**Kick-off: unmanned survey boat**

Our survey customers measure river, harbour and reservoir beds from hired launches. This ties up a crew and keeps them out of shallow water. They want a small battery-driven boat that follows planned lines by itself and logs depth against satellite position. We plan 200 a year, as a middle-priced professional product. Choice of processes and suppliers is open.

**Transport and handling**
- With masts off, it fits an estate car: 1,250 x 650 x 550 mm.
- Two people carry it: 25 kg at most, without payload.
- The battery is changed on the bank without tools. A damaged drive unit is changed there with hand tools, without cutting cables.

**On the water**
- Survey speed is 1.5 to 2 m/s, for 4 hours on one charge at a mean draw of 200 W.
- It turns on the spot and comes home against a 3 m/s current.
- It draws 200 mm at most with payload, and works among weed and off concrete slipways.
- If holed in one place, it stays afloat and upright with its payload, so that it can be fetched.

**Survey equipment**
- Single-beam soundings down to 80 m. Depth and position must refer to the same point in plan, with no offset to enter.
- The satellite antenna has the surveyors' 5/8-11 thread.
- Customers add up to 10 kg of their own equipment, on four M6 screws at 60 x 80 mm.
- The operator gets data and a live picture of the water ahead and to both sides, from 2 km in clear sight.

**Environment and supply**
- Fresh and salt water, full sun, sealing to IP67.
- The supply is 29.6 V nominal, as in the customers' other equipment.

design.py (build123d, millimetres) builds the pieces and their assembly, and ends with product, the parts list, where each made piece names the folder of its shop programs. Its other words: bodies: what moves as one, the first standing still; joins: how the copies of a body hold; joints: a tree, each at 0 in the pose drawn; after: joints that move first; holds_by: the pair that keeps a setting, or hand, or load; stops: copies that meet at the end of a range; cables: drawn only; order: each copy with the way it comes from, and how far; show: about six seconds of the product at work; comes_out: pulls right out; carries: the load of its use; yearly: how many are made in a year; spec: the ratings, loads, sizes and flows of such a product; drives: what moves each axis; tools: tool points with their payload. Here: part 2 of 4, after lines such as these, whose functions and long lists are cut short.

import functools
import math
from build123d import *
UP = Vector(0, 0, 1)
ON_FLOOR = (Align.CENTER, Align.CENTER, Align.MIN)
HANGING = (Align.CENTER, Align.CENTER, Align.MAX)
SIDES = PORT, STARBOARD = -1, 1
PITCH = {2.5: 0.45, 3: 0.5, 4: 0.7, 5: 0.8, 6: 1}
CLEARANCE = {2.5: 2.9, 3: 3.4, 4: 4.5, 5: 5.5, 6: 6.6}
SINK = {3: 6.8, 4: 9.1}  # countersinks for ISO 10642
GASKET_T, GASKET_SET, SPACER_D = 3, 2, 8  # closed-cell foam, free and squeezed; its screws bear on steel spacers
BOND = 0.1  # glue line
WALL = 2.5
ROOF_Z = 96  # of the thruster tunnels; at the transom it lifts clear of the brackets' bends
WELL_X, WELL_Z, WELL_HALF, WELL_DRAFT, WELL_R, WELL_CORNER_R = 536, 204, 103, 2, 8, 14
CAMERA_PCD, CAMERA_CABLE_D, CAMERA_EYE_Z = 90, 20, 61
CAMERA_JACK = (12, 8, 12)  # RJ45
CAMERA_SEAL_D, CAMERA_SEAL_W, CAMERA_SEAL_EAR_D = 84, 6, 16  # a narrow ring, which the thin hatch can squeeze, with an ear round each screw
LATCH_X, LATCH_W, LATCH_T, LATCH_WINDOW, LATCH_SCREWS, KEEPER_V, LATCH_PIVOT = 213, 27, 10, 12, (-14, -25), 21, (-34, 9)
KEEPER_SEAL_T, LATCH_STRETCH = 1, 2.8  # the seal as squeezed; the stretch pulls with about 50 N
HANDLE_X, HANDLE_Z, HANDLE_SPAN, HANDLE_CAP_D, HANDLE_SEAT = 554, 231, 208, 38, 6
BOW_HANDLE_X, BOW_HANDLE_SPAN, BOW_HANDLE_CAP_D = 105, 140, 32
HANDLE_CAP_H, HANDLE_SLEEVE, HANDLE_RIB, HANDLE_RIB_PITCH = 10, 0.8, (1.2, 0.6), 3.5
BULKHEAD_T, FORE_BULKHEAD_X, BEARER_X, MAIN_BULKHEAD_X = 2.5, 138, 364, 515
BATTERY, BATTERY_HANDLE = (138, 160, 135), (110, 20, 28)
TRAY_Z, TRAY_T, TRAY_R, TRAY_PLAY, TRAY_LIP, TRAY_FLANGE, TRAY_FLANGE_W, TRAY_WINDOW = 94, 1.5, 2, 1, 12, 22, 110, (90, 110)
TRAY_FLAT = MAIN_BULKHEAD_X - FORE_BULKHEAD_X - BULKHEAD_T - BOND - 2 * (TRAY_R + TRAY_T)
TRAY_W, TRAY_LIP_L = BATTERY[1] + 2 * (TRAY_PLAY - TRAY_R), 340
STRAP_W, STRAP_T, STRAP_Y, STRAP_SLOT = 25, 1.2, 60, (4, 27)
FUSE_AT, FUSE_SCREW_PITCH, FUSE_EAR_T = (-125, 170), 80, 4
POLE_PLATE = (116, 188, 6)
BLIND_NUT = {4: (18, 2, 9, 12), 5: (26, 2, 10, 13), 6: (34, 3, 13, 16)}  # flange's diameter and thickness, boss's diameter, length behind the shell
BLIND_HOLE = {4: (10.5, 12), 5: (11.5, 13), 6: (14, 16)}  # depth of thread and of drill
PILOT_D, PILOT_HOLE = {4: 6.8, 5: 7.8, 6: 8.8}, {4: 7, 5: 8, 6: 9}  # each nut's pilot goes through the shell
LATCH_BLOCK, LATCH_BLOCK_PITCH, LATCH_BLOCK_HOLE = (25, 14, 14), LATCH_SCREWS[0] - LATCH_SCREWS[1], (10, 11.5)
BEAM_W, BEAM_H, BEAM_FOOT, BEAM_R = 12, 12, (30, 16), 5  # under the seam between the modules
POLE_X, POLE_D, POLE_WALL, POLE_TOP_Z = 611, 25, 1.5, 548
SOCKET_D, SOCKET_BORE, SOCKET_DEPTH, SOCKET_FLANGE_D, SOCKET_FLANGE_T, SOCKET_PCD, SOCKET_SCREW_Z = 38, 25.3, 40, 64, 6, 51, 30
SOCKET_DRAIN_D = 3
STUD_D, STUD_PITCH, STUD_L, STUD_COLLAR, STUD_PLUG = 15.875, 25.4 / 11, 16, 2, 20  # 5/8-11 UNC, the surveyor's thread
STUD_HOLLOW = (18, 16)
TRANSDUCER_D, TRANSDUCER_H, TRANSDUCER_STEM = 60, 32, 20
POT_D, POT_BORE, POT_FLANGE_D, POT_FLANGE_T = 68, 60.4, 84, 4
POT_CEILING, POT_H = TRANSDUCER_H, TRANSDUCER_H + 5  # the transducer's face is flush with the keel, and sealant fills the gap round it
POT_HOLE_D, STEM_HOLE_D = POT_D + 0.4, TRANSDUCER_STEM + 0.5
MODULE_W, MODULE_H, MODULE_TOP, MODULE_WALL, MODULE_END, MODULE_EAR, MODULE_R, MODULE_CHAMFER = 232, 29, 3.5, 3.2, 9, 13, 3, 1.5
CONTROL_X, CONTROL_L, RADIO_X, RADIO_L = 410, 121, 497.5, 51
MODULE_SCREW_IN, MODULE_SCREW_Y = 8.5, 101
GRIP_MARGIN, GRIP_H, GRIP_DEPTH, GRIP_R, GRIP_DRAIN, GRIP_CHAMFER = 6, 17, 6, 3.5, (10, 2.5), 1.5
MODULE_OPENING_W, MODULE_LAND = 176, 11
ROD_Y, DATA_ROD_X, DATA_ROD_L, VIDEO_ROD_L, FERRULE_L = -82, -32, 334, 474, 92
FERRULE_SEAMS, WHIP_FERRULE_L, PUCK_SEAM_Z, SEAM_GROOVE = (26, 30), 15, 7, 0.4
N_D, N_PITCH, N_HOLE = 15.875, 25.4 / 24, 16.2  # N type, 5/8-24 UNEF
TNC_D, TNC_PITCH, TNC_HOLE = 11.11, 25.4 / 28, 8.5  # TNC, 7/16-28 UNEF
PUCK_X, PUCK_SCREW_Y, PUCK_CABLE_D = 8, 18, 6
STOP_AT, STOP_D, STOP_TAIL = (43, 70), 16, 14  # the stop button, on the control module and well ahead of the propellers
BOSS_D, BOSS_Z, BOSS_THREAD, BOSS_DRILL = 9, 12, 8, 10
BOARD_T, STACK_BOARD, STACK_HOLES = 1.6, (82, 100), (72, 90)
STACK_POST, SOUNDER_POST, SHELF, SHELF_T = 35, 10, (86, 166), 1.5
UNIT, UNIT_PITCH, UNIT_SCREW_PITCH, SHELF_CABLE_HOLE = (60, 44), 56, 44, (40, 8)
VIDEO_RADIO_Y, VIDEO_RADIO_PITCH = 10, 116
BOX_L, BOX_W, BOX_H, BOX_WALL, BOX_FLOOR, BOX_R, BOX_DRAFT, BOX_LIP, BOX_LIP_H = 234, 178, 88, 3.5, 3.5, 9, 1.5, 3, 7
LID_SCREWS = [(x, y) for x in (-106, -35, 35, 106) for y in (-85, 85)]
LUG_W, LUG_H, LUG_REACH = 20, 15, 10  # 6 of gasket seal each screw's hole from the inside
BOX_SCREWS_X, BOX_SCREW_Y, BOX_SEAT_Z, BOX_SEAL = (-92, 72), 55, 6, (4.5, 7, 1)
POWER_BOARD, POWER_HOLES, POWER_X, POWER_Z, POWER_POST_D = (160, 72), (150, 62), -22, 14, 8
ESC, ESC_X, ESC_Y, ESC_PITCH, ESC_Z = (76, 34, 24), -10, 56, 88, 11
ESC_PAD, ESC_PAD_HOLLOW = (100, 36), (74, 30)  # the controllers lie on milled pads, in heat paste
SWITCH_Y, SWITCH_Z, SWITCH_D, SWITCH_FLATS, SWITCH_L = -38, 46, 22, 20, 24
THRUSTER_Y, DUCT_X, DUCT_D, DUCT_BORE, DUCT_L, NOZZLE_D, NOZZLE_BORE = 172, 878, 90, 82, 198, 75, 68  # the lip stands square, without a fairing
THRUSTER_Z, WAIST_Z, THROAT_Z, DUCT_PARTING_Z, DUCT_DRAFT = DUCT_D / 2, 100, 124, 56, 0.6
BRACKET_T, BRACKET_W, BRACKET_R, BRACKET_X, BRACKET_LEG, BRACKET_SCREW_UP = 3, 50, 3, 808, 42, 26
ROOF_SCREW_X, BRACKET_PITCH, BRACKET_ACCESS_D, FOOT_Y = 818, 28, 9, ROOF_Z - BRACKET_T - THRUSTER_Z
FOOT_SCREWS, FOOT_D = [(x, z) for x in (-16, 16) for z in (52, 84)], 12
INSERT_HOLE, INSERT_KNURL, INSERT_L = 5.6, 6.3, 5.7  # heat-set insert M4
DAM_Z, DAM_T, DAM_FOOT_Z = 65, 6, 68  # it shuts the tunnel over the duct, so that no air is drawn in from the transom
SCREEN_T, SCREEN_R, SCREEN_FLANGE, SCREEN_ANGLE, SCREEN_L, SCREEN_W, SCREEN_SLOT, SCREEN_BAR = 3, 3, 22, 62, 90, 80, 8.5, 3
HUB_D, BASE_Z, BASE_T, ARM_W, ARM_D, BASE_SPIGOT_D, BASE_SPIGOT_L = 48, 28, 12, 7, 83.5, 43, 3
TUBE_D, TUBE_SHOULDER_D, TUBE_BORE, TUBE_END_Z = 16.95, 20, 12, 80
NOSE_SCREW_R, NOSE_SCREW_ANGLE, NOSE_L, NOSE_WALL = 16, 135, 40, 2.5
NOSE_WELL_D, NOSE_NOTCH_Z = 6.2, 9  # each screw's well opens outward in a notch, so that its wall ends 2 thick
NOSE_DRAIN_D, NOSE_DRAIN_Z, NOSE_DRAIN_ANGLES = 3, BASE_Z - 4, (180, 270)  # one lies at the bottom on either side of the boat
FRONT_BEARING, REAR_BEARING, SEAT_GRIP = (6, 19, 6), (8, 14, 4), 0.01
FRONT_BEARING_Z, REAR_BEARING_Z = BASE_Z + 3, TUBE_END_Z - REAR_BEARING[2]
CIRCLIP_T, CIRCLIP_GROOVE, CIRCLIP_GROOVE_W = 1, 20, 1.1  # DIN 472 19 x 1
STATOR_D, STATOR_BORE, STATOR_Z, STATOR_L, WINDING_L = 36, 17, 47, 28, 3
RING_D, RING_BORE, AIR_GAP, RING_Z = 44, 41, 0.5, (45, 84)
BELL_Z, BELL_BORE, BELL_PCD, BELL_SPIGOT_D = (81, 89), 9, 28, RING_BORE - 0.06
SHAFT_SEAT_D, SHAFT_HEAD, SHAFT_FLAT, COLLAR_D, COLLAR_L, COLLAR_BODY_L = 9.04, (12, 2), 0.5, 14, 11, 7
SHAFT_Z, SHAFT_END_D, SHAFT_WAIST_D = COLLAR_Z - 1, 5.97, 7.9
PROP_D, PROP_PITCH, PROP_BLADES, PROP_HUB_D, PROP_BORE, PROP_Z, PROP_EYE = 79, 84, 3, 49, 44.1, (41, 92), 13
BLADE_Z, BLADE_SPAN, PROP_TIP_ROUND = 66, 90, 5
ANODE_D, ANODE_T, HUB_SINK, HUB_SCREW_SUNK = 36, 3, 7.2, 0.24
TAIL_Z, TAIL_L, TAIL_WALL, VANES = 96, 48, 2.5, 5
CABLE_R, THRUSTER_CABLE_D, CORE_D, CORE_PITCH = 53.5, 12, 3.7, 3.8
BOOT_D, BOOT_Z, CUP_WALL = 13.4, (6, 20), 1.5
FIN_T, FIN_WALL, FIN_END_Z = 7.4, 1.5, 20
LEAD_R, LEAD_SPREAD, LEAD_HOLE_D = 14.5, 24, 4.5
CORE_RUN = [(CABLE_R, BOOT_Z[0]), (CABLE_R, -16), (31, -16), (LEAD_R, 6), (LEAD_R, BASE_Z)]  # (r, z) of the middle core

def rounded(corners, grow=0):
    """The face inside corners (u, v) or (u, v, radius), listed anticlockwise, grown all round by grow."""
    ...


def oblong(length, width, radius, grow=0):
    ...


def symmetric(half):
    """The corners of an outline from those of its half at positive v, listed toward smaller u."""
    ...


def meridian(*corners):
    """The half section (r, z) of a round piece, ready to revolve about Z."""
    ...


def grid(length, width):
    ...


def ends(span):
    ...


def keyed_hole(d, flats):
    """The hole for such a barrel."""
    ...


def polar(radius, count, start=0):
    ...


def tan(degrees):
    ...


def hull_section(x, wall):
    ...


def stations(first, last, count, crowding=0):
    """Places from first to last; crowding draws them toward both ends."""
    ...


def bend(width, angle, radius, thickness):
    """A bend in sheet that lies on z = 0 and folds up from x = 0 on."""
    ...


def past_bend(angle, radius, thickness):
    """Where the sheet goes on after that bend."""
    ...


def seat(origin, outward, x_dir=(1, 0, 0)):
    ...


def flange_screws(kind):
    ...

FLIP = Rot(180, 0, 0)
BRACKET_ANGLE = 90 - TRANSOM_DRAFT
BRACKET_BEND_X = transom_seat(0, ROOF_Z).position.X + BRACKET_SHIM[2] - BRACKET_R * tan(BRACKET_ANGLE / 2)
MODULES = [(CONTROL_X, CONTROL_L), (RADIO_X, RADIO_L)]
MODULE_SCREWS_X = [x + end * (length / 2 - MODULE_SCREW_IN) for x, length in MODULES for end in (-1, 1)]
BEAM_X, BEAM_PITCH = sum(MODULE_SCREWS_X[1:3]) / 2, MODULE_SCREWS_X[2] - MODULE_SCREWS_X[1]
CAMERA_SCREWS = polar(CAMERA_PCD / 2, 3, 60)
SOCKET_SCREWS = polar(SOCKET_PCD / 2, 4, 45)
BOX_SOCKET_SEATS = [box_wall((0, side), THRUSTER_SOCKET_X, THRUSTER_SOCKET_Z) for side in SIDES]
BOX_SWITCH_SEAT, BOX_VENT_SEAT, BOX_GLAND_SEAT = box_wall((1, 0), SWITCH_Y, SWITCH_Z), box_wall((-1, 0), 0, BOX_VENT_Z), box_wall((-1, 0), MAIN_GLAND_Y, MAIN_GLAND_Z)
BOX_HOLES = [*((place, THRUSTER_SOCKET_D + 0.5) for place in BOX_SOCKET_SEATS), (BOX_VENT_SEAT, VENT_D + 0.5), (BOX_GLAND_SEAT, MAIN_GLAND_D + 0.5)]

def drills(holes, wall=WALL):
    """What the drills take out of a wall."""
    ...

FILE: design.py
def tray_floor():
    """The tray's floor, between its four bends; the rear one starts at x = 0."""
    spare, battery_front = (TRAY_FLAT - TRAY_LIP_L) / 2, TRAY_R - BATTERY[0]
    half = [(0, TRAY_FLANGE_W / 2), (-4, TRAY_FLANGE_W / 2, 2), (-spare + 4, TRAY_W / 2, 2), (spare - 4 - TRAY_FLAT, TRAY_W / 2, 2),
            (4 - TRAY_FLAT, TRAY_FLANGE_W / 2, 2), (-TRAY_FLAT, TRAY_FLANGE_W / 2)]
    with BuildSketch() as floor:
        add(rounded(symmetric(half)))
        with Locations((TRAY_R - BATTERY[0] / 2, 0), (-210, 0), (-312, 0)):
            RectangleRounded(*TRAY_WINDOW, 12, mode=Mode.SUBTRACT)
        with Locations([(battery_front - STRAP_SLOT[0] / 2, side * STRAP_Y) for side in SIDES]):
            Rectangle(*STRAP_SLOT, mode=Mode.SUBTRACT)
    return floor.face()


def tab(length, width, radius):
    """A flange that starts at x = 0."""
    return rounded(symmetric([(length, width / 2, radius), (0, width / 2)]))


# Where each bend starts, its width and its leg: two flanges that are bonded to the bulkheads, and two lips
TRAY_BENDS = [(Pos(), TRAY_FLANGE_W, TRAY_FLANGE), (Pos(-TRAY_FLAT, 0) * Rot(0, 0, 180), TRAY_FLANGE_W, TRAY_FLANGE),
              *((Pos(-TRAY_FLAT / 2, side * TRAY_W / 2) * Rot(0, 0, side * 90), TRAY_LIP_L, TRAY_LIP) for side in SIDES)]


def make_battery_tray():
    with BuildPart() as tray:
        extrude(tray_floor(), amount=TRAY_T, dir=UP)
        for root, width, leg in TRAY_BENDS:
            add(root * bend(width, 90, TRAY_R, TRAY_T))
            extrude(root * past_bend(90, TRAY_R, TRAY_T) * tab(leg, width, 5), amount=TRAY_T)
    return tray.part


BATTERY_SOCKET, QS8, PLUG_L, PLUG_GRIP = seat((-BATTERY[0] / 2, 0, 50), (-1, 0, 0), (0, 1, 0)), (34, 14, 14), 26, 0.04  # it faces the hatch


def make_battery():
    length, width, height = BATTERY_HANDLE
    with BuildPart() as battery:
        Box(*BATTERY, align=ON_FLOOR)
        fillet(battery.edges(), 4)
        with Locations(BATTERY_SOCKET):
            Box(*QS8, align=HANGING, mode=Mode.SUBTRACT)
        with BuildSketch(Plane.XZ), Locations((0, BATTERY[2])):  # carrying handle
            RectangleRounded(length, 2 * height, 14)
            RectangleRounded(length - 10, 2 * height - 10, 9, mode=Mode.SUBTRACT)
        extrude(amount=width / 2, both=True)
    return battery.part


def make_battery_plug():
    with BuildPart() as plug:
        Box(QS8[0] + PLUG_GRIP, QS8[1] + PLUG_GRIP, QS8[2], align=HANGING)
        extrude(oblong(QS8[0] + 4, QS8[1] + 4, 3), amount=PLUG_L)
    return plug.part


STRAP_LOOP = BATTERY[0] + TRAY_T + BULKHEAD_T, BATTERY[2] + TRAY_T


def make_battery_strap():
    """It stays threaded through tray and bulkhead, and is buckled on the battery's front."""
    with BuildPart() as strap:
        extrude(oblong(*STRAP_LOOP, 0.3, STRAP_T), amount=STRAP_W / 2, both=True)
        extrude(oblong(*STRAP_LOOP, 0.3), amount=STRAP_W / 2, both=True, mode=Mode.SUBTRACT)
        with Locations((-STRAP_LOOP[0] / 2 - 4, 35)):  # buckle
            Box(8, 36, STRAP_W + 6)
    return strap.part


def make_fuse_holder():
    with BuildPart() as holder:
        extrude(oblong(28, FUSE_SCREW_PITCH + 12, 5), amount=FUSE_EAR_T)
        extrude(Pos(0, 0, FUSE_EAR_T) * oblong(26, 65, 4), amount=23, taper=2)
        with Locations([(0, y) for y in ends(FUSE_SCREW_PITCH)]):
            Hole(CLEARANCE[4] / 2)
    return holder.part


# ================================================================ backing pieces: their threads are blind, so that no screw lets water in
def pilot(d):
    """The half section of a pilot that stands on z = 0, from its root to the axis."""
    r = PILOT_D[d] / 2
    return [(r, 0), (r, WALL - 0.4), (r - 0.4, WALL), (0, WALL)]


def blind_nut(d):
    """Its flange is bonded to the inside of a shell, and its pilot keeps the glue out of the thread."""
    (flange_d, flange_t, boss_d, length), (thread, drilled) = BLIND_NUT[d], BLIND_HOLE[d]
    with BuildPart() as nut:
        revolve(meridian((0, -length), (boss_d / 2 - 0.5, -length), (boss_d / 2, 0.5 - length), (boss_d / 2, -flange_t), (flange_d / 2, -flange_t), (flange_d / 2, 0), *pilot(d)))
        with Locations((0, 0, WALL)):
            Hole(d / 2, thread)
            Hole((d - PITCH[d]) / 2, drilled)
    return nut.part


def make_blind_nut_m4():
    return blind_nut(4)


def make_blind_nut_m5():
    return blind_nut(5)


def make_blind_nut_m6():
    return blind_nut(6)


def make_latch_block():
    """The latch's own screws hold it while the glue cures."""
    thread, drilled = LATCH_BLOCK_HOLE
    with BuildPart() as block:
        Box(*LATCH_BLOCK, align=HANGING)
        with Locations([(x, 0) for x in ends(LATCH_BLOCK_PITCH)]):
            Hole(2, thread)
            Hole((4 - PITCH[4]) / 2, drilled)
    return block.part


BEAM_SCREWS = grid(BEAM_PITCH, 2 * MODULE_SCREW_Y)


def beam_outline():
    x, near, far = BEAM_FOOT[0] / 2, MODULE_SCREW_Y - BEAM_FOOT[1] / 2, MODULE_SCREW_Y + BEAM_FOOT[1] / 2
    end = [(BEAM_W / 2, near, BEAM_R), (x, near, 3), (x, far, 3), (-x, far, 3), (-x, near, 3), (-BEAM_W / 2, near, BEAM_R)]
    return rounded(symmetric(end))


def make_module_beam():
    """It hangs on the modules' four inner screws, and backs the deck where their walls press the gasket."""
    thread, drilled = BLIND_HOLE[4]
    with BuildPart() as beam:
        extrude(beam_outline(), amount=BEAM_H, dir=-UP)
        with Locations(*BEAM_SCREWS):
            Cylinder(PILOT_D[4] / 2, WALL, align=ON_FLOOR)
        with Locations([(*at, WALL) for at in BEAM_SCREWS]):
            Hole(2, thread)
            Hole((4 - PITCH[4]) / 2, drilled)
    return beam.part


def make_pole_plate():
    """It carries a knock on the pole out to the well's walls."""
    with BuildPart() as plate:
        extrude(oblong(*POLE_PLATE[:2], 40), amount=POLE_PLATE[2])
        with Locations(*SOCKET_SCREWS):
            Hole(PILOT_HOLE[4] / 2)
    return plate.part


# ================================================================ handles and latches
def handle(span, cap_d, rows):
    """A rubber sleeve on webbing between two ribbed caps. rows, from the middle out: x, the centre's y and z, half width, half thickness."""
    r, (rib_w, rib_h) = cap_d / 2, HANDLE_RIB
    caps = [Pos(side * span / 2, 0) * Rot(0, 0, 90 + side * 45) for side in SIDES]
    with BuildPart() as grip:
        for place in caps:  # each cap is square where the webbing leaves it
            extrude(place * rounded(symmetric([(r, r - 1, 4), (-r, r, r - 0.5)])), amount=HANDLE_CAP_H)
        fillet(grip.edges().group_by(Axis.Z)[-1], 3)
        with Locations([place * Pos(0, 0, HANDLE_CAP_H) for place in caps]), GridLocations(HANDLE_RIB_PITCH, 0, 5, 1):
            Box(rib_w, cap_d - 12, rib_h, align=ON_FLOOR)
        for half, grow in ((rows, 0), (rows[:3], HANDLE_SLEEVE)):
            for x, y, z, a, b in [(-x, *rest) for x, *rest in half[:0:-1]] + half:
                with BuildSketch(Plane.YZ.offset(x)), Locations((y, z)):
                    Ellipse(a + grow, b + grow)
            loft()
        with Locations([(x, 0, HANDLE_SEAT) for x in ends(span)]):
            Cylinder(6.5, 12, align=ON_FLOOR, mode=Mode.SUBTRACT)
            Hole(CLEARANCE[6] / 2)
    return grip.part


def make_side_handle():
    return handle(HANDLE_SPAN, HANDLE_CAP_D, [(0, 25, 28, 14, 12), (28, 25, 27, 13.5, 12), (54, 24, 24, 12.5, 11), (72, 21, 18, 12, 8.5),
                                               (86, 16, 10, 14, 5), (97, 6, 5, 10, 3.5)])


def make_bow_handle():
    return handle(BOW_HANDLE_SPAN, BOW_HANDLE_CAP_D, [(0, 17, 15, 11, 10), (18, 17, 14.5, 11, 10), (35, 15, 13, 10.5, 9), (49, 11, 9, 10, 5.5),
                                                      (62, 3, 5, 9, 3.5)])


def make_latch_bracket():
    """y runs up the cabin side, z out from it. Its block stands in the strap's window and carries the pin."""
    (v, w), top, foot = LATCH_PIVOT, LATCH_SCREWS[0] + 5, LATCH_SCREWS[1] - 5
    with BuildPart() as bracket:
        extrude(Pos(0, (foot + top) / 2) * oblong(LATCH_W, top - foot, 3), amount=3.5)
        extrude(Plane.YZ * rounded([(foot, 0), (top, 0), (top, 12, 2), (v - 4, 13, 4), (v - 4, 6, 2)]), amount=LATCH_WINDOW / 2 - 0.2, both=True)
        with Locations((0, v, w)):
            Cylinder(2, LATCH_W, rotation=(0, 90, 0))
        with Locations([(0, at, 9) for at in LATCH_SCREWS]):
            Cylinder(4, 10, align=ON_FLOOR, mode=Mode.SUBTRACT)
            Hole(CLEARANCE[4] / 2)
    return bracket.part


def make_latch_handle():
    v, w = LATCH_PIVOT
    outline = symmetric([(63, 19, 5), (52, 25, 3), (47, 23, 1.5), (53, 15, 3), (53, 6.5, 3), (38, 7, 8), (29, LATCH_W / 2, 12), (v, LATCH_W / 2)])
    with BuildPart() as latch:
        extrude(Pos(0, 0, w) * Rot(0, 0, 90) * rounded(outline), amount=LATCH_T / 2, both=True)
        with Locations((0, v, w)):
            Cylinder(LATCH_T / 2, LATCH_W, rotation=(0, 90, 0))
            Cylinder(2.1, LATCH_W, rotation=(0, 90, 0), mode=Mode.SUBTRACT)
        extrude(Pos(0, v) * oblong(LATCH_WINDOW, -2 * v, 2), amount=w + LATCH_T, mode=Mode.SUBTRACT)  # the window, up to the hatch's seat
        with Locations((0, KEEPER_V - LATCH_STRETCH)):  # the eye is stretched up onto the keeper
            Hole(6.2)
    return latch.part


def make_latch_keeper():
    with BuildPart() as keeper:
        revolve(meridian((2.25, KEEPER_SEAL_T), (9, KEEPER_SEAL_T), (9, 4), (6, 6.5), (6, 16), (6.8, 17), (5.5, 18.5), (4.25, 18.5), (4.25, 15), (2.25, 15)))
    return keeper.part


def make_keeper_seal():
    return sleeve(4, 17, 0, KEEPER_SEAL_T + 0.2)


# ================================================================ camera
def make_camera_base():
    with BuildPart() as base:
        revolve(meridian((0, 0), (62, 0, 2), (66, 24, 1), (62, 24), (50, 43), (54, 43), (51, 48, 4), (38, 49), (38, 46), (35, 46), (35, 24), (10, 24), (10, 14), (0, 14)))
        with Locations(*CAMERA_SCREWS):
            Cylinder(2, 10, align=ON_FLOOR, mode=Mode.SUBTRACT)
        Box(*CAMERA_JACK, align=ON_FLOOR, mode=Mode.SUBTRACT)
    return base.part


CAMERA_PLUG_L = 20


def make_camera_plug():
    with BuildPart() as plug:
        Box(CAMERA_JACK[0] + PLUG_GRIP, CAMERA_JACK[1] + PLUG_GRIP, CAMERA_JACK[2], align=ON_FLOOR)
        extrude(oblong(14, 10, 3), amount=CAMERA_PLUG_L, dir=-UP)
    return plug.part


def make_camera_infrared_window():
    with BuildPart() as window:
        revolve(meridian((62, 24), (66, 24), (63, 32, 20), (54, 43), (50, 43)))
    return window.part


def make_camera_dome():
    with BuildPart() as dome:
        revolve(meridian((38, 49), (40, 49), (40, CAMERA_EYE_Z + 40, 40), (0, CAMERA_EYE_Z + 40), (0, CAMERA_EYE_Z + 38), (38, CAMERA_EYE_Z + 38, 38)))
    return dome.part


def make_camera_turret():
    with BuildPart() as turret:
        revolve(meridian((0, 14.05), (9.95, 14.05), (9.95, 24.5), (33, 24.5), (33, CAMERA_EYE_Z + 33, 33), (0, CAMERA_EYE_Z + 33)))
        with Locations((0, 0, CAMERA_EYE_Z)):
            Cylinder(24, 24, rotation=(90, 0, 0), mode=Mode.SUBTRACT)
            Cylinder(3, 36, rotation=(90, 0, 0), mode=Mode.SUBTRACT)
        with Locations((13, 0, CAMERA_EYE_Z - 13)):  # the lens's slot
            Box(50, 24, 50, align=(Align.MAX, Align.CENTER, Align.MIN), mode=Mode.SUBTRACT)
    return turret.part


def make_camera_head():
    with BuildPart() as head:
        Cylinder(23, 23.8, rotation=(90, 0, 0))
        Cylinder(2.97, 35, rotation=(90, 0, 0))
        Cylinder(9.5, 30, rotation=(0, -90, 0), align=ON_FLOOR)
        with Locations((-30, 0, 0)):
            Cylinder(7, 3, rotation=(0, 90, 0), mode=Mode.SUBTRACT)
    return head.part


def make_camera_pad():
    with BuildPart() as pad:
        with BuildSketch() as outline:
            Circle(CAMERA_SEAL_D / 2)
            with Locations(*CAMERA_SCREWS):
                Circle(CAMERA_SEAL_EAR_D / 2)
            fillet(outline.vertices().group_by(lambda corner: Vector(corner).length)[0], 2)
        extrude(amount=GASKET_T)
        Hole(CAMERA_SEAL_D / 2 - CAMERA_SEAL_W)
        with Locations(*CAMERA_SCREWS):
            Hole(SPACER_D / 2)
    return pad.part


# ================================================================ thrusters
def drafted(length):
    return length * tan(DUCT_DRAFT)


def duct_skin():
    """The duct's outside and inside, each from the lip to the nozzle's end. The stator base's arms rest on the step inside."""
    outer, bore, arms, step = DUCT_D / 2, DUCT_BORE / 2, ARM_D / 2 + 0.1, BASE_Z + BASE_T
    return ([(outer - 1, 0, 1), (outer - drafted(DUCT_PARTING_Z - 20), 20), (outer, DUCT_PARTING_Z), (outer - drafted(WAIST_Z - DUCT_PARTING_Z), WAIST_Z, 30),
             (NOZZLE_D / 2, THROAT_Z, 20), (NOZZLE_D / 2 - drafted(DUCT_L - THROAT_Z), DUCT_L, 1)],
            [(arms + drafted(step), 0), (arms, step), (bore, step), (bore - drafted(WAIST_Z - step), WAIST_Z, 26), (NOZZLE_BORE / 2, THROAT_Z),
             (NOZZLE_BORE / 2 + drafted(DUCT_L - THROAT_Z), DUCT_L)])


def radial(degrees, radius, z):
    """A seat on a round piece, z outward."""
    return Rot(0, 0, degrees) * Pos(radius, 0, z) * Rot(0, 90, 0)


ARM_SCREW_Z = BASE_Z + BASE_T / 2
ARM_SCREW_SEATS = [radial(90 * k, DUCT_D / 2 - 0.4, ARM_SCREW_Z) for k in range(4)]
FOOT_SEATS = [seat((x, FOOT_Y, z), (0, 1, 0)) for x, z in FOOT_SCREWS]
CABLE_ANGLES = {PORT: 135, STARBOARD: 45}


def tail_cone(wall):
    hub, tip = HUB_D / 2, TAIL_Z + TAIL_L
    return [(hub - wall, TAIL_Z), (hub - 2 - wall, TAIL_Z + 20 - wall / 3, 40 - wall), (2.5, tip - 1.7 * wall, 2), (0, tip - 1.7 * wall)]


def guide_vane():
    """Its leading edge is swept, to shed weed."""
    throat = NOZZLE_BORE / 2
    with BuildPart() as vane:
        loft([Pos(throat / 2 + 4, 0, z) * Face.make_rect(throat, thickness) for z, thickness in ((TAIL_Z, 3), (TAIL_Z + TAIL_L, 1.8))])
        revolve(meridian((10, TAIL_Z), (HUB_D / 2, TAIL_Z), (throat, THROAT_Z), (throat + 1.5, THROAT_Z), (throat + 1.5, THROAT_Z + 18), (10, THROAT_Z + 4)), mode=Mode.INTERSECT)
    return vane.part


def duct_moulding():
    (outer, inner), vane = duct_skin(), guide_vane()
    with BuildPart() as duct:
        revolve(meridian(*outer, (0, DUCT_L), (0, 0)))
        with Locations(*FOOT_SEATS):
            Cone(FOOT_D / 2 + 0.3, FOOT_D / 2, 9.5, align=HANGING)
        revolve(meridian((0, 0), *inner, (0, DUCT_L)), mode=Mode.SUBTRACT)
        add([Rot(0, 0, 90 + 360 * k / VANES) * vane for k in range(VANES)])
        revolve(meridian((0, TAIL_Z), *tail_cone(0)))
        revolve(meridian((0, TAIL_Z), *tail_cone(TAIL_WALL)), mode=Mode.SUBTRACT)
        with Locations(*FOOT_SEATS):  # for heat-set inserts
            Hole(INSERT_HOLE / 2, 7)
    return duct.part


def make_duct():
    with BuildPart() as duct:
        add(duct_moulding())
        with Locations(*ARM_SCREW_SEATS):
            CounterSinkHole(CLEARANCE[3] / 2, SINK[3] / 2, 5, 90)
    return duct.part


def make_tunnel_dam():
    """A foam saddle, as it sits on the starboard duct; the port one is turned over."""
    x, (cable,) = DUCT_X + DAM_Z, polar(CABLE_R, 1, 45)
    with BuildPart() as dam:
        with BuildSketch():
            with Locations((0, DAM_FOOT_Z - THRUSTER_Z)):
                Rectangle(DUCT_D + 16, ROOF_Z - DAM_FOOT_Z + 1, align=(Align.CENTER, Align.MIN))
            add(Pos(-THRUSTER_Y, -THRUSTER_Z) * hull_section(x, 0.3), mode=Mode.SUBTRACT)
            Circle(DUCT_D / 2 - drafted(DAM_Z - DUCT_PARTING_Z), mode=Mode.SUBTRACT)
            with Locations((0, FOOT_Y)):
                Rectangle(BRACKET_W, 2 * BRACKET_T, align=(Align.CENTER, Align.MIN), mode=Mode.SUBTRACT)
            with Locations(cable):
                Circle(THRUSTER_CABLE_D / 2, mode=Mode.SUBTRACT)
                Rectangle(20, 1, align=(Align.MIN, Align.CENTER), mode=Mode.SUBTRACT)  # the cable is pushed in through this slit
        extrude(amount=DAM_T / 2, both=True)
    return dam.part


NOSE_SCREWS = polar(NOSE_SCREW_R, 2, NOSE_SCREW_ANGLE)
LEAD_HOLES = [polar(LEAD_R, 1, 45 + k * LEAD_SPREAD)[0] for k in (-1, 0, 1)]
HUB_SCREWS, ANODE_SCREWS = polar(BELL_PCD / 2, 3), polar(BELL_PCD / 2, 3, 60)
FRONT_SEAT_D, REAR_SEAT_D = FRONT_BEARING[1] - SEAT_GRIP, REAR_BEARING[1] - SEAT_GRIP
CIRCLIP_Z, SHOULDER_Z = FRONT_BEARING_Z - CIRCLIP_GROOVE_W, FRONT_BEARING_Z + FRONT_BEARING[2]

def stator_base_blank():
    """The stator base as it leaves the lathe."""
    top, front, rear, groove = BASE_Z + BASE_T, FRONT_SEAT_D / 2, REAR_SEAT_D / 2, CIRCLIP_GROOVE / 2
    return meridian((front + 0.3, BASE_Z), (ARM_D / 2, BASE_Z), (ARM_D / 2, top), (BASE_SPIGOT_D / 2, top), (BASE_SPIGOT_D / 2, top + BASE_SPIGOT_L),
                    (TUBE_SHOULDER_D / 2, top + BASE_SPIGOT_L), (TUBE_SHOULDER_D / 2, STATOR_Z), (TUBE_D / 2, STATOR_Z), (TUBE_D / 2, TUBE_END_Z - 0.5),
                    (TUBE_D / 2 - 0.5, TUBE_END_Z), (rear + 0.3, TUBE_END_Z), (rear, TUBE_END_Z - 0.3), (rear, REAR_BEARING_Z), (TUBE_BORE / 2, REAR_BEARING_Z),
                    (TUBE_BORE / 2, SHOULDER_Z), (front, SHOULDER_Z), (front, FRONT_BEARING_Z), (groove, FRONT_BEARING_Z), (groove, CIRCLIP_Z), (front, CIRCLIP_Z),
                    (front, BASE_Z + 0.3))


def spider():
    """Hub and arms, seen along the shaft."""
    with BuildSketch() as outline:
        Circle(HUB_D / 2)
        Rectangle(ARM_D + 10, ARM_W)
        Rectangle(ARM_W, ARM_D + 10)
        fillet([vertex for vertex in outline.vertices() if Vector(vertex).length < HUB_D / 2 + 1], 4.5)
    return outline.sketch


def make_stator_base():
    with BuildPart() as base:
        revolve(stator_base_blank())
        extrude(spider(), amount=TUBE_END_Z + 1, mode=Mode.INTERSECT)
        with Locations(*LEAD_HOLES):  # the cores are potted in these
            Hole(LEAD_HOLE_D / 2)
        with Locations([Pos(*at, BASE_Z) * FLIP for at in NOSE_SCREWS]):
            Hole(1.5, 8)
            Hole(1.25, 10)
        with Locations([radial(90 * k, ARM_D / 2, ARM_SCREW_Z) for k in range(4)]):
            Hole(1.5, 8)
            Hole(1.25, 10)
    return base.part


def ogive(wall):
    with BuildSketch(Plane.XZ) as half:
        with Locations((0, BASE_Z)):
            Ellipse(HUB_D / 2 - wall, NOSE_L - wall)
            Rectangle(HUB_D / 2, NOSE_L, align=(Align.MIN, Align.MAX), mode=Mode.INTERSECT)
    return half.sketch


def fin_outline(wall):
    """The fin over the cores, seen from the side; with wall, the room inside it, which is open aft."""
    reach, (_, (_, front), (knee, _), *_) = CORE_PITCH + CORE_D / 2 + 0.3 + FIN_WALL - wall, CORE_RUN
    end = BASE_Z if wall else FIN_END_Z
    return Rot(0, 0, 45) * meridian((CABLE_R + reach, end), (8, end), (8, 4 - reach * 1.2), (knee - reach / 2, front - reach, 14 + reach), (CABLE_R + reach, front - reach, 14 + reach))


def make_nose_cone():
    """With the fin that hoods the cores, and the cup for the cable's boot."""
    cup, (floor, mouth) = Rot(0, 0, 45) * Pos(CABLE_R, 0), BOOT_Z
    with BuildPart() as cone:
        with Locations([(*at, BASE_Z) for at in NOSE_SCREWS]):
            Cylinder(4.5, NOSE_L, align=HANGING)
        revolve(ogive(0), mode=Mode.INTERSECT)
        bosses = cone.part
        revolve(ogive(0))
        extrude(fin_outline(0), amount=FIN_T / 2, both=True)
        add(cup * Solid.revolve(meridian((0, floor - 12), (3, floor - 12), (BOOT_D / 2 + CUP_WALL, floor - 3, 8), (BOOT_D / 2 + CUP_WALL, mouth), (0, mouth)), 360, Axis.Z))
        revolve(ogive(NOSE_WALL), mode=Mode.SUBTRACT)
        add(bosses)
        extrude(fin_outline(FIN_WALL), amount=FIN_T / 2 - FIN_WALL, both=True, mode=Mode.SUBTRACT)
        with Locations(cup * Pos(0, 0, floor)):
            Cylinder(BOOT_D / 2, mouth, align=ON_FLOOR, mode=Mode.SUBTRACT)
        revolve(meridian((ARM_D / 2 - 0.2, -0.3), (DUCT_D / 2, -0.3), (DUCT_D / 2, BASE_Z), (ARM_D / 2 - 0.2, BASE_Z)), mode=Mode.SUBTRACT)  # the duct's lip
        with Locations(*NOSE_SCREWS):
            Hole(CLEARANCE[3] / 2)
        with Locations([(*at, BASE_Z - 6) for at in NOSE_SCREWS]):
            Cylinder(NOSE_WELL_D / 2, NOSE_L, align=HANGING, mode=Mode.SUBTRACT)
        with Locations((0, 0, NOSE_NOTCH_Z)), PolarLocations(NOSE_SCREW_R, 2, NOSE_SCREW_ANGLE):
            Box(HUB_D / 2, NOSE_WELL_D, NOSE_L, align=(Align.MIN, Align.CENTER, Align.MAX), mode=Mode.SUBTRACT)
        with Locations([radial(angle, HUB_D / 2, NOSE_DRAIN_Z) for angle in NOSE_DRAIN_ANGLES]):
            Hole(NOSE_DRAIN_D / 2, 2 * NOSE_WALL)
    return cone.part


def make_motor_stator():
    with BuildPart() as stator:
        with BuildSketch(Plane.XY.offset(STATOR_Z)):
            Circle(STATOR_D / 2)
            with PolarLocations(STATOR_D / 2, 12):
                Rectangle(3, 1.5, mode=Mode.SUBTRACT)
            Circle(STATOR_BORE / 2, mode=Mode.SUBTRACT)
        extrude(amount=STATOR_L)
        with BuildSketch(Plane.XY.offset(STATOR_Z - WINDING_L)), PolarLocations(13.6, 12, 15):  # coils
            RectangleRounded(5.4, 4.8, 1.5)
        extrude(amount=STATOR_L + 2 * WINDING_L)
    return stator.part


def make_magnet_ring():
    with BuildPart() as ring:
        with BuildSketch(Plane.XY.offset(STATOR_Z)):  # 14 magnets
            Circle(RING_BORE / 2)
            Circle(STATOR_D / 2 + AIR_GAP, mode=Mode.SUBTRACT)
            with PolarLocations(RING_BORE / 2 - 1, 14):
                Rectangle(4, 1.5, mode=Mode.SUBTRACT)
        extrude(amount=STATOR_L)
        revolve(meridian((RING_BORE / 2, RING_Z[0]), (RING_D / 2, RING_Z[0]), (RING_D / 2, RING_Z[1]), (RING_BORE / 2, RING_Z[1])))
    return ring.part


def make_rotor_bell():
    spigot, rim, bore, (front, back) = BELL_SPIGOT_D / 2, RING_D / 2, BELL_BORE / 2, BELL_Z
    with BuildPart() as bell:
        revolve(meridian((bore, front), (spigot - 0.5, front), (spigot, front + 0.5), (spigot, RING_Z[1]), (rim, RING_Z[1]), (rim, back - 0.5), (rim - 0.5, back),
                         (bore + 0.3, back), (bore, back - 0.3)))
        with Locations([(*at, back) for at in HUB_SCREWS + ANODE_SCREWS]):
            Hole(1.5)
    return bell.part


def make_propeller_shaft():
    """The bell's seat is knurled."""
    end, front, waist, rear, seat_r, head = (d / 2 for d in (SHAFT_END_D, FRONT_BEARING[0], SHAFT_WAIST_D, REAR_BEARING[0], SHAFT_SEAT_D, SHAFT_HEAD[0]))
    step, back = BELL_Z[0] - 0.5, BELL_Z[1]
    with BuildPart() as shaft:
        revolve(meridian((0, SHAFT_Z), (end - 0.5, SHAFT_Z), (end, SHAFT_Z + 0.5), (end, FRONT_BEARING_Z), (front, FRONT_BEARING_Z), (front, SHOULDER_Z), (waist, SHOULDER_Z),
                         (waist, REAR_BEARING_Z - 2), (rear, REAR_BEARING_Z - 1), (rear, step), (seat_r - 0.2, step), (seat_r, step + 0.5), (seat_r, back), (head, back),
                         (head, back + SHAFT_HEAD[1]), (0, back + SHAFT_HEAD[1])))
        with Locations((front - SHAFT_FLAT, 0, SHAFT_Z)):  # flat for the collar's set screw
            Box(2, FRONT_BEARING[0], COLLAR_BODY_L, align=(Align.MIN, Align.CENTER, Align.MIN), mode=Mode.SUBTRACT)
    return shaft.part


COLLAR_NOSE_D, COLLAR_SCREW_Z = 8, 3.5


def make_shaft_collar():
    bore = FRONT_BEARING[0] / 2
    with BuildPart() as collar:
        revolve(meridian((bore, 0), (COLLAR_D / 2, 0), (COLLAR_D / 2, COLLAR_BODY_L), (COLLAR_NOSE_D / 2, COLLAR_BODY_L), (COLLAR_NOSE_D / 2, COLLAR_L), (bore, COLLAR_L)))
        with Locations(radial(0, COLLAR_D / 2, COLLAR_SCREW_Z)):
            Hole(1.5, COLLAR_D / 2)
    return collar.part


def on_helix(hand, angle, section):
    """A section (r, z) carried along the blades' helix."""
    return Pos(0, 0, BLADE_Z + hand * PROP_PITCH * angle / 360) * Rot(0, 0, angle) * section


def blade(hand):
    """One blade, a helicoid that thins toward its edges and its tip."""
    sections = []
    for share in stations(-1, 1, 9):
        at_root, at_tip = (thick - (thick - thin) * share**2 for thick, thin in ((1.8, 0.9), (1, 0.75)))
        root, tip = PROP_HUB_D / 2 - 1, PROP_D / 2 - PROP_TIP_ROUND * share**4
        sections.append(on_helix(hand, share * BLADE_SPAN / 2, meridian((root, -at_root), (tip, -at_tip), (tip, at_tip), (root, at_root))))
    with BuildPart() as one:
        loft(sections)
    return one.part


def propeller(hand, stock=0):
    """stock is what the casting has on the faces that are turned."""
    hub, bore, (front, back) = PROP_HUB_D / 2, PROP_BORE / 2 - stock, PROP_Z
    with BuildPart() as screw:
        revolve(meridian((bore, front - stock), (hub, front - stock), (hub, back), (PROP_EYE / 2, back), (PROP_EYE / 2, BELL_Z[1] - stock), (bore, BELL_Z[1] - stock)))
        one = blade(hand)
        add([Rot(0, 0, 360 * k / PROP_BLADES) * one for k in range(PROP_BLADES)])
        if not stock:
            with Locations([(*at, back) for at in HUB_SCREWS]):
                CounterSinkHole(CLEARANCE[3] / 2, HUB_SINK / 2, back - BELL_Z[1], 90)
            with Locations([(*at, back) for at in ANODE_SCREWS]):
                Hole(CLEARANCE[3] / 2, back - BELL_Z[1])
    return screw.part


def make_right_hand_propeller():
    return propeller(1)


def make_left_hand_propeller():
    return propeller(-1)


def make_hub_anode():
    with BuildPart() as anode:
        Cylinder(ANODE_D / 2, ANODE_T, align=ON_FLOOR)
        Hole(PROP_EYE / 2)
        with Locations(*ANODE_SCREWS):
            Hole(CLEARANCE[3] / 2)
    return anode.part


def bracket_foot():
    """The leg under the tunnel's roof; its bend starts at x = 0."""
    with BuildSketch() as foot:
        add(Rot(0, 0, 180) * tab(BRACKET_BEND_X - BRACKET_X, BRACKET_W, 6))
        with Locations([(ROOF_SCREW_X - BRACKET_BEND_X, y) for y in ends(BRACKET_PITCH)]):
            Circle(CLEARANCE[5] / 2, mode=Mode.SUBTRACT)
        with Locations((DUCT_X + ARM_SCREW_Z - BRACKET_BEND_X, 0)):  # the way to the top arm's screw
            Circle(BRACKET_ACCESS_D / 2, mode=Mode.SUBTRACT)
    return foot.sketch


def bracket_leg():
    with BuildSketch() as leg:
        add(tab(BRACKET_LEG, BRACKET_W, 6))
        with Locations([(BRACKET_SCREW_UP, y) for y in ends(BRACKET_PITCH)]):
            Circle(CLEARANCE[5] / 2, mode=Mode.SUBTRACT)
    return leg.sketch


BRACKET_SINKS = [(DUCT_X + z - BRACKET_BEND_X, x, BRACKET_T) for x, z in FOOT_SCREWS]


def make_thruster_bracket():
    with BuildPart() as bracket:
        extrude(bracket_foot(), amount=BRACKET_T)
        add(bend(BRACKET_W, BRACKET_ANGLE, BRACKET_R, BRACKET_T))
        extrude(past_bend(BRACKET_ANGLE, BRACKET_R, BRACKET_T) * bracket_leg(), amount=BRACKET_T)
        with Locations(*BRACKET_SINKS):
            CounterSinkHole(CLEARANCE[4] / 2, SINK[4] / 2, BRACKET_T, 90)
    return bracket.part


SCREEN_SCREW_X = 10 - SCREEN_FLANGE


def screen_flange():
    with BuildSketch() as flange:
        add(Rot(0, 0, 180) * tab(SCREEN_FLANGE, BRACKET_W, 6))
        with Locations([(SCREEN_SCREW_X, y) for y in ends(BRACKET_PITCH)]):
            Circle(CLEARANCE[5] / 2, mode=Mode.SUBTRACT)
    return flange.sketch


def screen_grille():
    outline = symmetric([(SCREEN_L, SCREEN_W / 2, 34), (22, SCREEN_W / 2, 10), (6, BRACKET_W / 2, 3), (0, BRACKET_W / 2)])
    with BuildSketch() as grille:
        with GridLocations(0, SCREEN_SLOT + SCREEN_BAR, 1, 6):
            Rectangle(2 * SCREEN_L, SCREEN_SLOT)
        add(rounded([(12, -SCREEN_W), (SCREEN_L, -SCREEN_W), (SCREEN_L, SCREEN_W), (12, SCREEN_W)]), mode=Mode.INTERSECT)
        add(rounded(outline, -5), mode=Mode.INTERSECT)
        slots = grille.sketch
        add(rounded(outline) - slots, mode=Mode.REPLACE)
    return grille.sketch


def make_weed_screen():
    with BuildPart() as screen:
        extrude(screen_flange(), amount=SCREEN_T, dir=UP)
        add(bend(BRACKET_W, SCREEN_ANGLE, SCREEN_R, SCREEN_T))
        add(past_bend(SCREEN_ANGLE, SCREEN_R, SCREEN_T) * Solid.extrude(screen_grille().face(), UP * SCREEN_T))
    return screen.part


# ================================================================ sounder and pole
def make_transducer_well():
    bore, wall, flange = POT_BORE / 2, POT_D / 2, POT_FLANGE_D / 2
    with BuildPart() as pot:
        revolve(meridian((bore, 0), (wall, 0), (wall, WALL + BOND), (flange, WALL + BOND), (flange, WALL + POT_FLANGE_T), (wall, WALL + POT_FLANGE_T), (wall, POT_H),
                         (STEM_HOLE_D / 2, POT_H), (STEM_HOLE_D / 2, POT_CEILING), (bore, POT_CEILING)))
    return pot.part


def make_transducer():
    """z = 0 is its shoulder; an O-ring lies in the groove there."""
    r, stem = TRANSDUCER_D / 2, TRANSDUCER_STEM / 2
    with BuildPart() as transducer:
        revolve(meridian((0, -TRANSDUCER_H), (r, -TRANSDUCER_H, 0.5), (r, 0), (18.6, 0), (18.6, -2.3), (14.6, -2.3), (14.6, 0), (stem, 0), (stem, 24), (0, 24)))
    return transducer.part


def make_pole_socket():
    top, bore = SOCKET_FLANGE_T + SOCKET_DEPTH, SOCKET_BORE / 2
    with BuildPart() as socket:
        revolve(meridian((0, 0), (SOCKET_FLANGE_D / 2, 0), (SOCKET_FLANGE_D / 2, SOCKET_FLANGE_T), (SOCKET_D / 2, SOCKET_FLANGE_T), (SOCKET_D / 2, top - 1),
                         (SOCKET_D / 2 - 1, top), (bore + 0.5, top), (bore, top - 0.5), (bore, SOCKET_FLANGE_T), (0, SOCKET_FLANGE_T)))
        with Locations(*SOCKET_SCREWS):
            Hole(CLEARANCE[4] / 2)
        with Locations(radial(0, SOCKET_D / 2, SOCKET_SCREW_Z)):
            Hole(2.5, SOCKET_D / 2)
        with Locations(radial(180, SOCKET_D / 2, SOCKET_FLANGE_T + SOCKET_DRAIN_D)):
            Hole(SOCKET_DRAIN_D / 2, SOCKET_D / 2)
    return socket.part


POLE_L = POLE_TOP_Z - WELL_Z - SOCKET_FLANGE_T


def make_pole():
    with BuildPart() as pole:
        Cylinder(POLE_D / 2, POLE_L, align=ON_FLOOR)
        Hole(POLE_D / 2 - POLE_WALL)
    return pole.part


STUD_PLUG_D, STUD_RELIEF = POLE_D - 2 * POLE_WALL - 0.2, (12.6, 4)


def make_pole_stud():
    plug, thread, neck, top = STUD_PLUG_D / 2, STUD_D / 2, STUD_RELIEF[0] / 2, STUD_COLLAR + STUD_L
    with BuildPart() as stud:
        revolve(meridian((0, -STUD_PLUG), (plug - 1, -STUD_PLUG), (plug, 1 - STUD_PLUG), (plug, 0), (POLE_D / 2, 0), (POLE_D / 2, STUD_COLLAR), (neck, STUD_COLLAR),
                         (neck, STUD_COLLAR + STUD_RELIEF[1]), (thread, STUD_COLLAR + STUD_RELIEF[1]), (thread, top - 1.5), (thread - 1.5, top), (0, top)))
        with Locations(Pos(0, 0, -STUD_PLUG) * FLIP):
            Hole(STUD_HOLLOW[0] / 2, STUD_HOLLOW[1])
    return stud.part


def make_gnss_antenna():
    with BuildPart() as antenna:
        revolve(meridian((0, STUD_L + 2), (STUD_D / 2, STUD_L + 2), (STUD_D / 2, 0), (22, 0, 6), (46, 11, 30), (76, 33, 5), (77, 42), (75.5, 42), (75.5, 44),
                         (71, 54, 10), (30, 67, 100), (0, 67)))
        extrude(Plane.XZ * rounded([(20, -1), (90, -1), (90, 33), (38, 27, 4)]), amount=80, both=True, mode=Mode.SUBTRACT)  # recess for the TNC socket
        with Locations((24, 0, 13)):
            Cylinder(8, 20, rotation=(0, 90, 0), align=ON_FLOOR, mode=Mode.SUBTRACT)
        with Locations((14, 0, 13)):
            Cylinder(TNC_D / 2, 20, rotation=(0, 90, 0), align=ON_FLOOR)
        with Locations((74, 0, 37)):  # north mark
            Cone(4, 2, 13, rotation=(0, 90, 0), align=ON_FLOOR)
    return antenna.part


# ================================================================ electronics modules
def module_room(length):
    x, y = length / 2 - MODULE_WALL, MODULE_W / 2 - MODULE_END
    end = [(x, y - MODULE_EAR, 4.5), (x - MODULE_EAR, y - MODULE_EAR, 5), (x - MODULE_EAR, y, 4.5)]
    return rounded(symmetric(end + [(-u, v, r) for u, v, r in end[::-1]]))


def module_screws(length):
    return grid(length - 2 * MODULE_SCREW_IN, 2 * MODULE_SCREW_Y)


def grip_pocket(length):
    """With a drain in the middle of its sill."""
    x, y, (width, depth) = length / 2 - GRIP_MARGIN, GRIP_H / 2, GRIP_DRAIN
    drain = [(-width / 2 - 2, -y, 2), (-width / 2 + 2, -y - depth, GRIP_R), (width / 2 - 2, -y - depth, GRIP_R), (width / 2 + 2, -y, 2)]
    return rounded([(-x, -y, GRIP_R), *drain, (x, -y, GRIP_R), (x, y, GRIP_R), (-x, y, GRIP_R)])


def module_end(side):
    return seat((0, side * MODULE_W / 2, MODULE_H / 2), (0, side, 0), (-side, 0, 0))


CONTROL_BOSSES, RADIO_BOSSES = grid(*STACK_HOLES), [(0, VIDEO_RADIO_Y + y) for y in ends(VIDEO_RADIO_PITCH)]
CONTROL_HOLES = [((DATA_ROD_X, ROD_Y), N_HOLE), ((PUCK_X, 0), PUCK_CABLE_D), *(((PUCK_X, side * PUCK_SCREW_Y), CLEARANCE[3]) for side in SIDES),
                 (STOP_AT, STOP_D + 0.5)]
RADIO_HOLES = [((0, ROD_Y), N_HOLE)]


def n_screws(holes):
    return [(x + u, y + v) for (x, y), d in holes if d == N_HOLE for u, v in flange_screws("N")]


def module(length, bosses, holes):
    with BuildPart() as housing:
        extrude(oblong(length, MODULE_W, MODULE_R), amount=MODULE_H)
        chamfer(housing.edges().group_by(Axis.Z)[-1], MODULE_CHAMFER)
        extrude(module_room(length), amount=MODULE_H - MODULE_TOP, mode=Mode.SUBTRACT)
        with Locations([(*at, BOSS_Z) for at in bosses]):
            Cylinder(BOSS_D / 2, MODULE_H - MODULE_TOP - BOSS_Z, align=ON_FLOOR)
        with Locations([Pos(*at, BOSS_Z) * FLIP for at in bosses]):
            Hole(1.5, BOSS_THREAD)
            Hole(1.25, BOSS_DRILL)
        for side in SIDES:
            extrude(module_end(side) * grip_pocket(length), amount=-GRIP_DEPTH, mode=Mode.SUBTRACT)
            chamfer(housing.faces().sort_by(Axis((0, 0, 0), (0, side, 0)))[-1].inner_wires()[0].edges(), GRIP_CHAMFER)
        with Locations([(*at, MODULE_H) for at in module_screws(length)]):
            CounterSinkHole(CLEARANCE[4] / 2, SINK[4] / 2, MODULE_H, 90)
        for at, d in holes:
            with Locations((*at, MODULE_H)):
                Hole(d / 2, MODULE_TOP)
        with Locations([(*at, MODULE_H) for at in n_screws(holes)]):
            Hole(1.5, MODULE_TOP)
    return housing.part


def make_control_housing():
    return module(CONTROL_L, CONTROL_BOSSES, CONTROL_HOLES)


def make_radio_housing():
    return module(RADIO_L, RADIO_BOSSES, RADIO_HOLES)


def make_module_gasket():
    """One gasket under both modules, from the control module's middle."""
    front, rear = -CONTROL_L / 2, RADIO_X - CONTROL_X + RADIO_L / 2
    with BuildPart() as gasket:
        extrude(Pos((front + rear) / 2, 0) * oblong(rear - front, MODULE_W - 1, MODULE_R), amount=GASKET_T)
        for x, length in MODULES:
            extrude(Pos(x - CONTROL_X, 0) * oblong(length - 2 * MODULE_LAND, MODULE_OPENING_W, 8), amount=GASKET_T, mode=Mode.SUBTRACT)
        with Locations([(x - CONTROL_X, side * MODULE_SCREW_Y) for x in MODULE_SCREWS_X for side in SIDES]):
            Hole(SPACER_D / 2)
    return gasket.part


def board(size, holes):
    with BuildPart() as laminate:
        extrude(oblong(*size, 3), amount=BOARD_T)
        with Locations(*holes):
            Hole(1.6)
    return laminate.part


def make_control_board():
    return board(STACK_BOARD, grid(*STACK_HOLES))


def make_sounder_board():
    return board(STACK_BOARD, grid(*STACK_HOLES))


POWER_SCREWS = [*grid(*POWER_HOLES), (0, 0)]


def make_power_board():
    return board(POWER_BOARD, POWER_SCREWS)


UNIT_SCREWS = [(x, k * UNIT_PITCH) for k in (-1, 0, 1) for x in ends(UNIT_SCREW_PITCH)]


def make_electronics_shelf():
    with BuildPart() as shelf:
        extrude(oblong(*SHELF, 6), amount=SHELF_T)
        with Locations(*grid(*STACK_HOLES), *UNIT_SCREWS):
            Hole(CLEARANCE[3] / 2)
        with BuildSketch(), Locations([(0, side * UNIT_PITCH / 2) for side in SIDES]):  # cable ways
            SlotOverall(*SHELF_CABLE_HOLE)
        extrude(amount=SHELF_T, mode=Mode.SUBTRACT)
    return shelf.part


def unit(height):
    """A cased module that is screwed on from below."""
    with BuildPart() as case:
        extrude(oblong(*UNIT, 3), amount=height)
        chamfer(case.edges().group_by(Axis.Z)[-1], 1)
        with Locations([(x, 0) for x in ends(UNIT_SCREW_PITCH)]):
            Cylinder(1.5, 6, align=ON_FLOOR, mode=Mode.SUBTRACT)
    return case.part


UNIT_H = {"Data radio": 13, "Network switch": 14, "GNSS receiver": 12}


def make_data_radio():
    return unit(UNIT_H["Data radio"])


def make_network_switch():
    return unit(UNIT_H["Network switch"])


def make_gnss_receiver():
    return unit(UNIT_H["GNSS receiver"])


def make_remote_receiver():
    with BuildPart() as case:
        extrude(oblong(44, 26, 3), amount=12)
    return case.part


def flanged(size, pitch, fins):
    """A finned case on a base plate with two ears."""
    length, width, height = size
    with BuildPart() as case:
        extrude(oblong(pitch + 10, width, 4), amount=3)
        Box(length, width, height, align=ON_FLOOR)
        with Locations((0, 0, height)), GridLocations(0, width / (fins + 1), 1, fins):
            Box(length, 2.5, 10, mode=Mode.SUBTRACT)
        with Locations([(x, 0) for x in ends(pitch)]):
            Hole(CLEARANCE[3] / 2)
    return case.part


VIDEO_RADIO = (100, 24, 50)


def make_video_radio():
    return flanged(VIDEO_RADIO, VIDEO_RADIO_PITCH, 3)


def make_speed_controller():
    return flanged(ESC, ESC_PITCH, 6)


# ================================================================ antennas
def seam(r, z):
    """The corners of a fine groove round a half section."""
    return [(r, z - SEAM_GROOVE), (r - SEAM_GROOVE, z), (r, z + SEAM_GROOVE)]


def flutes(r, low, high):
    """What a straight knurl takes out of a coupling nut."""
    with BuildPart() as grooves, Locations((0, 0, low)), PolarLocations(r + 0.2, 24):
        Cylinder(0.6, high - low, align=ON_FLOOR)
    return grooves.part


def make_heading_antenna():
    with BuildPart() as puck:
        revolve(meridian((0, 0), (33, 0), (33, 1), (34.5, 1), *seam(34.5, PUCK_SEAM_Z), (33.5, 40, 7), (0, 41)))
        with Locations([(0, side * PUCK_SCREW_Y) for side in SIDES]):
            Cylinder(1.5, 7, align=ON_FLOOR, mode=Mode.SUBTRACT)
    return puck.part


def make_rod_ferrule():
    with BuildPart() as ferrule:
        revolve(meridian((0, 12), (N_D / 2, 12), (N_D / 2, 0), (10, 0), (10, 17), (8.6, 18), (8.6, 21), (9.6, 22),
                         *(corner for z in FERRULE_SEAMS for corner in seam(9.6, z)), (9.6, FERRULE_L), (0, FERRULE_L)))
        add(flutes(10, 3, 15), mode=Mode.SUBTRACT)
    return ferrule.part


def rod(length):
    with BuildPart() as radome:
        revolve(meridian((0, 0), (10, 0), (10, length - 22), (11.3, length - 22), (11.3, length, 3), (0, length)))
    return radome.part


def make_data_antenna():
    return rod(DATA_ROD_L)


def make_video_antenna():
    return rod(VIDEO_ROD_L)


def make_whip_ferrule():
    with BuildPart() as ferrule:
        revolve(meridian((0, 10), (TNC_D / 2, 10), (TNC_D / 2, 0), (8, 0), (8, WHIP_FERRULE_L - 1), (7, WHIP_FERRULE_L), (0, WHIP_FERRULE_L)))
        add(flutes(8, 2, 11), mode=Mode.SUBTRACT)
    return ferrule.part


def make_whip_antenna():
    with BuildPart() as whip:
        revolve(meridian((0, WHIP_FERRULE_L), (7, WHIP_FERRULE_L), (7.5, 30), (4, 100), (2.2, 104), (2.2, 282), (4, 288), (4, 300, 2), (0, 300)))
    return whip.part


def make_coax_plug():
    with BuildPart() as plug:
        revolve(meridian((0, 10), (TNC_D / 2, 10), (TNC_D / 2, 0), (7.5, 0), (7.5, 15), (5, 17), (5, 24), (3, 26), (3, 36), (0, 36)))
        add(flutes(7.5, 2, 11), mode=Mode.SUBTRACT)
    return plug.part


def make_angled_coax_plug():
    with BuildPart() as plug:
        revolve(meridian((0, 10), (TNC_D / 2, 10), (TNC_D / 2, 2), (7, 2), (7, 12), (5, 13), (5, 19), (0, 19)))
        with Locations((0, 0, 14)):
            Cylinder(3.5, 15, rotation=(-90, 0, 0), align=ON_FLOOR)
    return plug.part


def cap(d, height):
    """A dust cap that hangs by its lanyard at z = 0."""
    with BuildPart() as cup:
        revolve(meridian((0, 0), (d / 2, 0, 2), (d / 2, -height), (d / 2 - 2, -height), (d / 2 - 2, -3), (0, -3)))
    return cup.part


def make_coax_cap():
    return cap(13, 12)


def make_socket_cap():
    return cap(19, 18)


def make_thruster_socket_cap():
    return cap(26, 16)


# ================================================================ drive box
BOX_SCREWS = [(x, side * BOX_SCREW_Y) for x in BOX_SCREWS_X for side in SIDES]
POWER_POSTS = [(POWER_X + x, y) for x, y in POWER_SCREWS]
ESC_SCREWS = [(ESC_X + x, side * ESC_Y) for x in ends(ESC_PITCH) for side in SIDES]
BOX_POSTS = [(BOX_SCREWS, 14, BOX_SEAT_Z), (POWER_POSTS, POWER_POST_D, POWER_Z)]  # places, diameter, height
BOX_TAPS = [*((*at, POWER_Z) for at in POWER_POSTS), *((*at, ESC_Z) for at in ESC_SCREWS)]
BOX_SOCKET_SCREWS, BOX_SOCKET_TAP = [place * Pos(*at) for place in BOX_SOCKET_SEATS for at in flange_screws("thruster")], (7, 9)


def box_outline(z, grow=0):
    return Plane.XY.offset(z) * oblong(BOX_L, BOX_W, BOX_R, grow - (BOX_H - z) * tan(BOX_DRAFT))


def lip_outline(grow=0):
    return oblong(BOX_L, BOX_W, BOX_R, BOX_LIP + grow)


def drive_box_body(stock=0):
    """stock stands on the faces that are milled."""
    with BuildPart() as body:
        loft([box_outline(0), box_outline(BOX_H + stock)])
        extrude(Plane.XY.offset(BOX_H - BOX_LIP_H) * lip_outline(0.6 * stock), amount=BOX_LIP_H + stock, taper=-BOX_DRAFT * bool(stock))
        for side in SIDES:
            extrude(Pos(ESC_X, side * ESC_Y) * oblong(*ESC_PAD_HOLLOW, 6), amount=ESC_Z - BOX_FLOOR, taper=10, mode=Mode.SUBTRACT)
    return body.part


def drive_box_room(stock=0):
    with BuildPart() as room:
        loft([box_outline(BOX_FLOOR, -BOX_WALL), box_outline(BOX_H + stock, -BOX_WALL)])
        fillet(room.edges().group_by(Axis.Z)[0], 3)
        for x, y in LID_SCREWS:  # lugs that carry the lid's screws
            lug = lambda z, out: Pos(x, y, z) * Rot(0, 0, math.copysign(90, y)) * Pos(out, 0) * rounded(symmetric([(15, LUG_W / 2), (-LUG_REACH, LUG_W / 2, 8)]))
            loft([lug(BOX_H - LUG_H - 10, 10), lug(BOX_H - LUG_H, 0), lug(BOX_H + stock, 0)], ruled=True, mode=Mode.SUBTRACT)
        for side in SIDES:
            pad = Pos(ESC_X, side * ESC_Y, BOX_FLOOR) * oblong(*ESC_PAD, 4, (ESC_Z - BOX_FLOOR) * tan(4))
            extrude(pad, amount=ESC_Z + stock - BOX_FLOOR, taper=4, mode=Mode.SUBTRACT)
        for places, d, height in BOX_POSTS:
            with Locations([(*at, BOX_FLOOR) for at in places]):
                Cone(d / 2 + (height - BOX_FLOOR) * tan(4), d / 2 - stock * tan(4), height + stock - BOX_FLOOR, align=ON_FLOOR, mode=Mode.SUBTRACT)
    return room.part


def make_drive_box():
    with BuildPart() as box:
        add(drive_box_body())
        add(drive_box_room(), mode=Mode.SUBTRACT)
        with Locations([(*at, BOX_H) for at in LID_SCREWS]):
            Hole(2, 10)
            Hole(1.65, 12.5)
        with Locations(*BOX_TAPS):
            Hole(1.5, 6.5)
            Hole(1.25, 8)
        with Locations([(*at, BOX_SEAT_Z) for at in BOX_SCREWS]):
            Hole(CLEARANCE[4] / 2, BOX_SEAT_Z)
        add(drills(BOX_HOLES, BOX_WALL), mode=Mode.SUBTRACT)
        with Locations(*BOX_SOCKET_SCREWS):
            Hole(1.5, BOX_SOCKET_TAP[0])
            Hole(1.25, BOX_SOCKET_TAP[1])
        extrude(BOX_SWITCH_SEAT * keyed_hole(SWITCH_D, SWITCH_FLATS), amount=BOX_WALL + 1, both=True, mode=Mode.SUBTRACT)
    return box.part
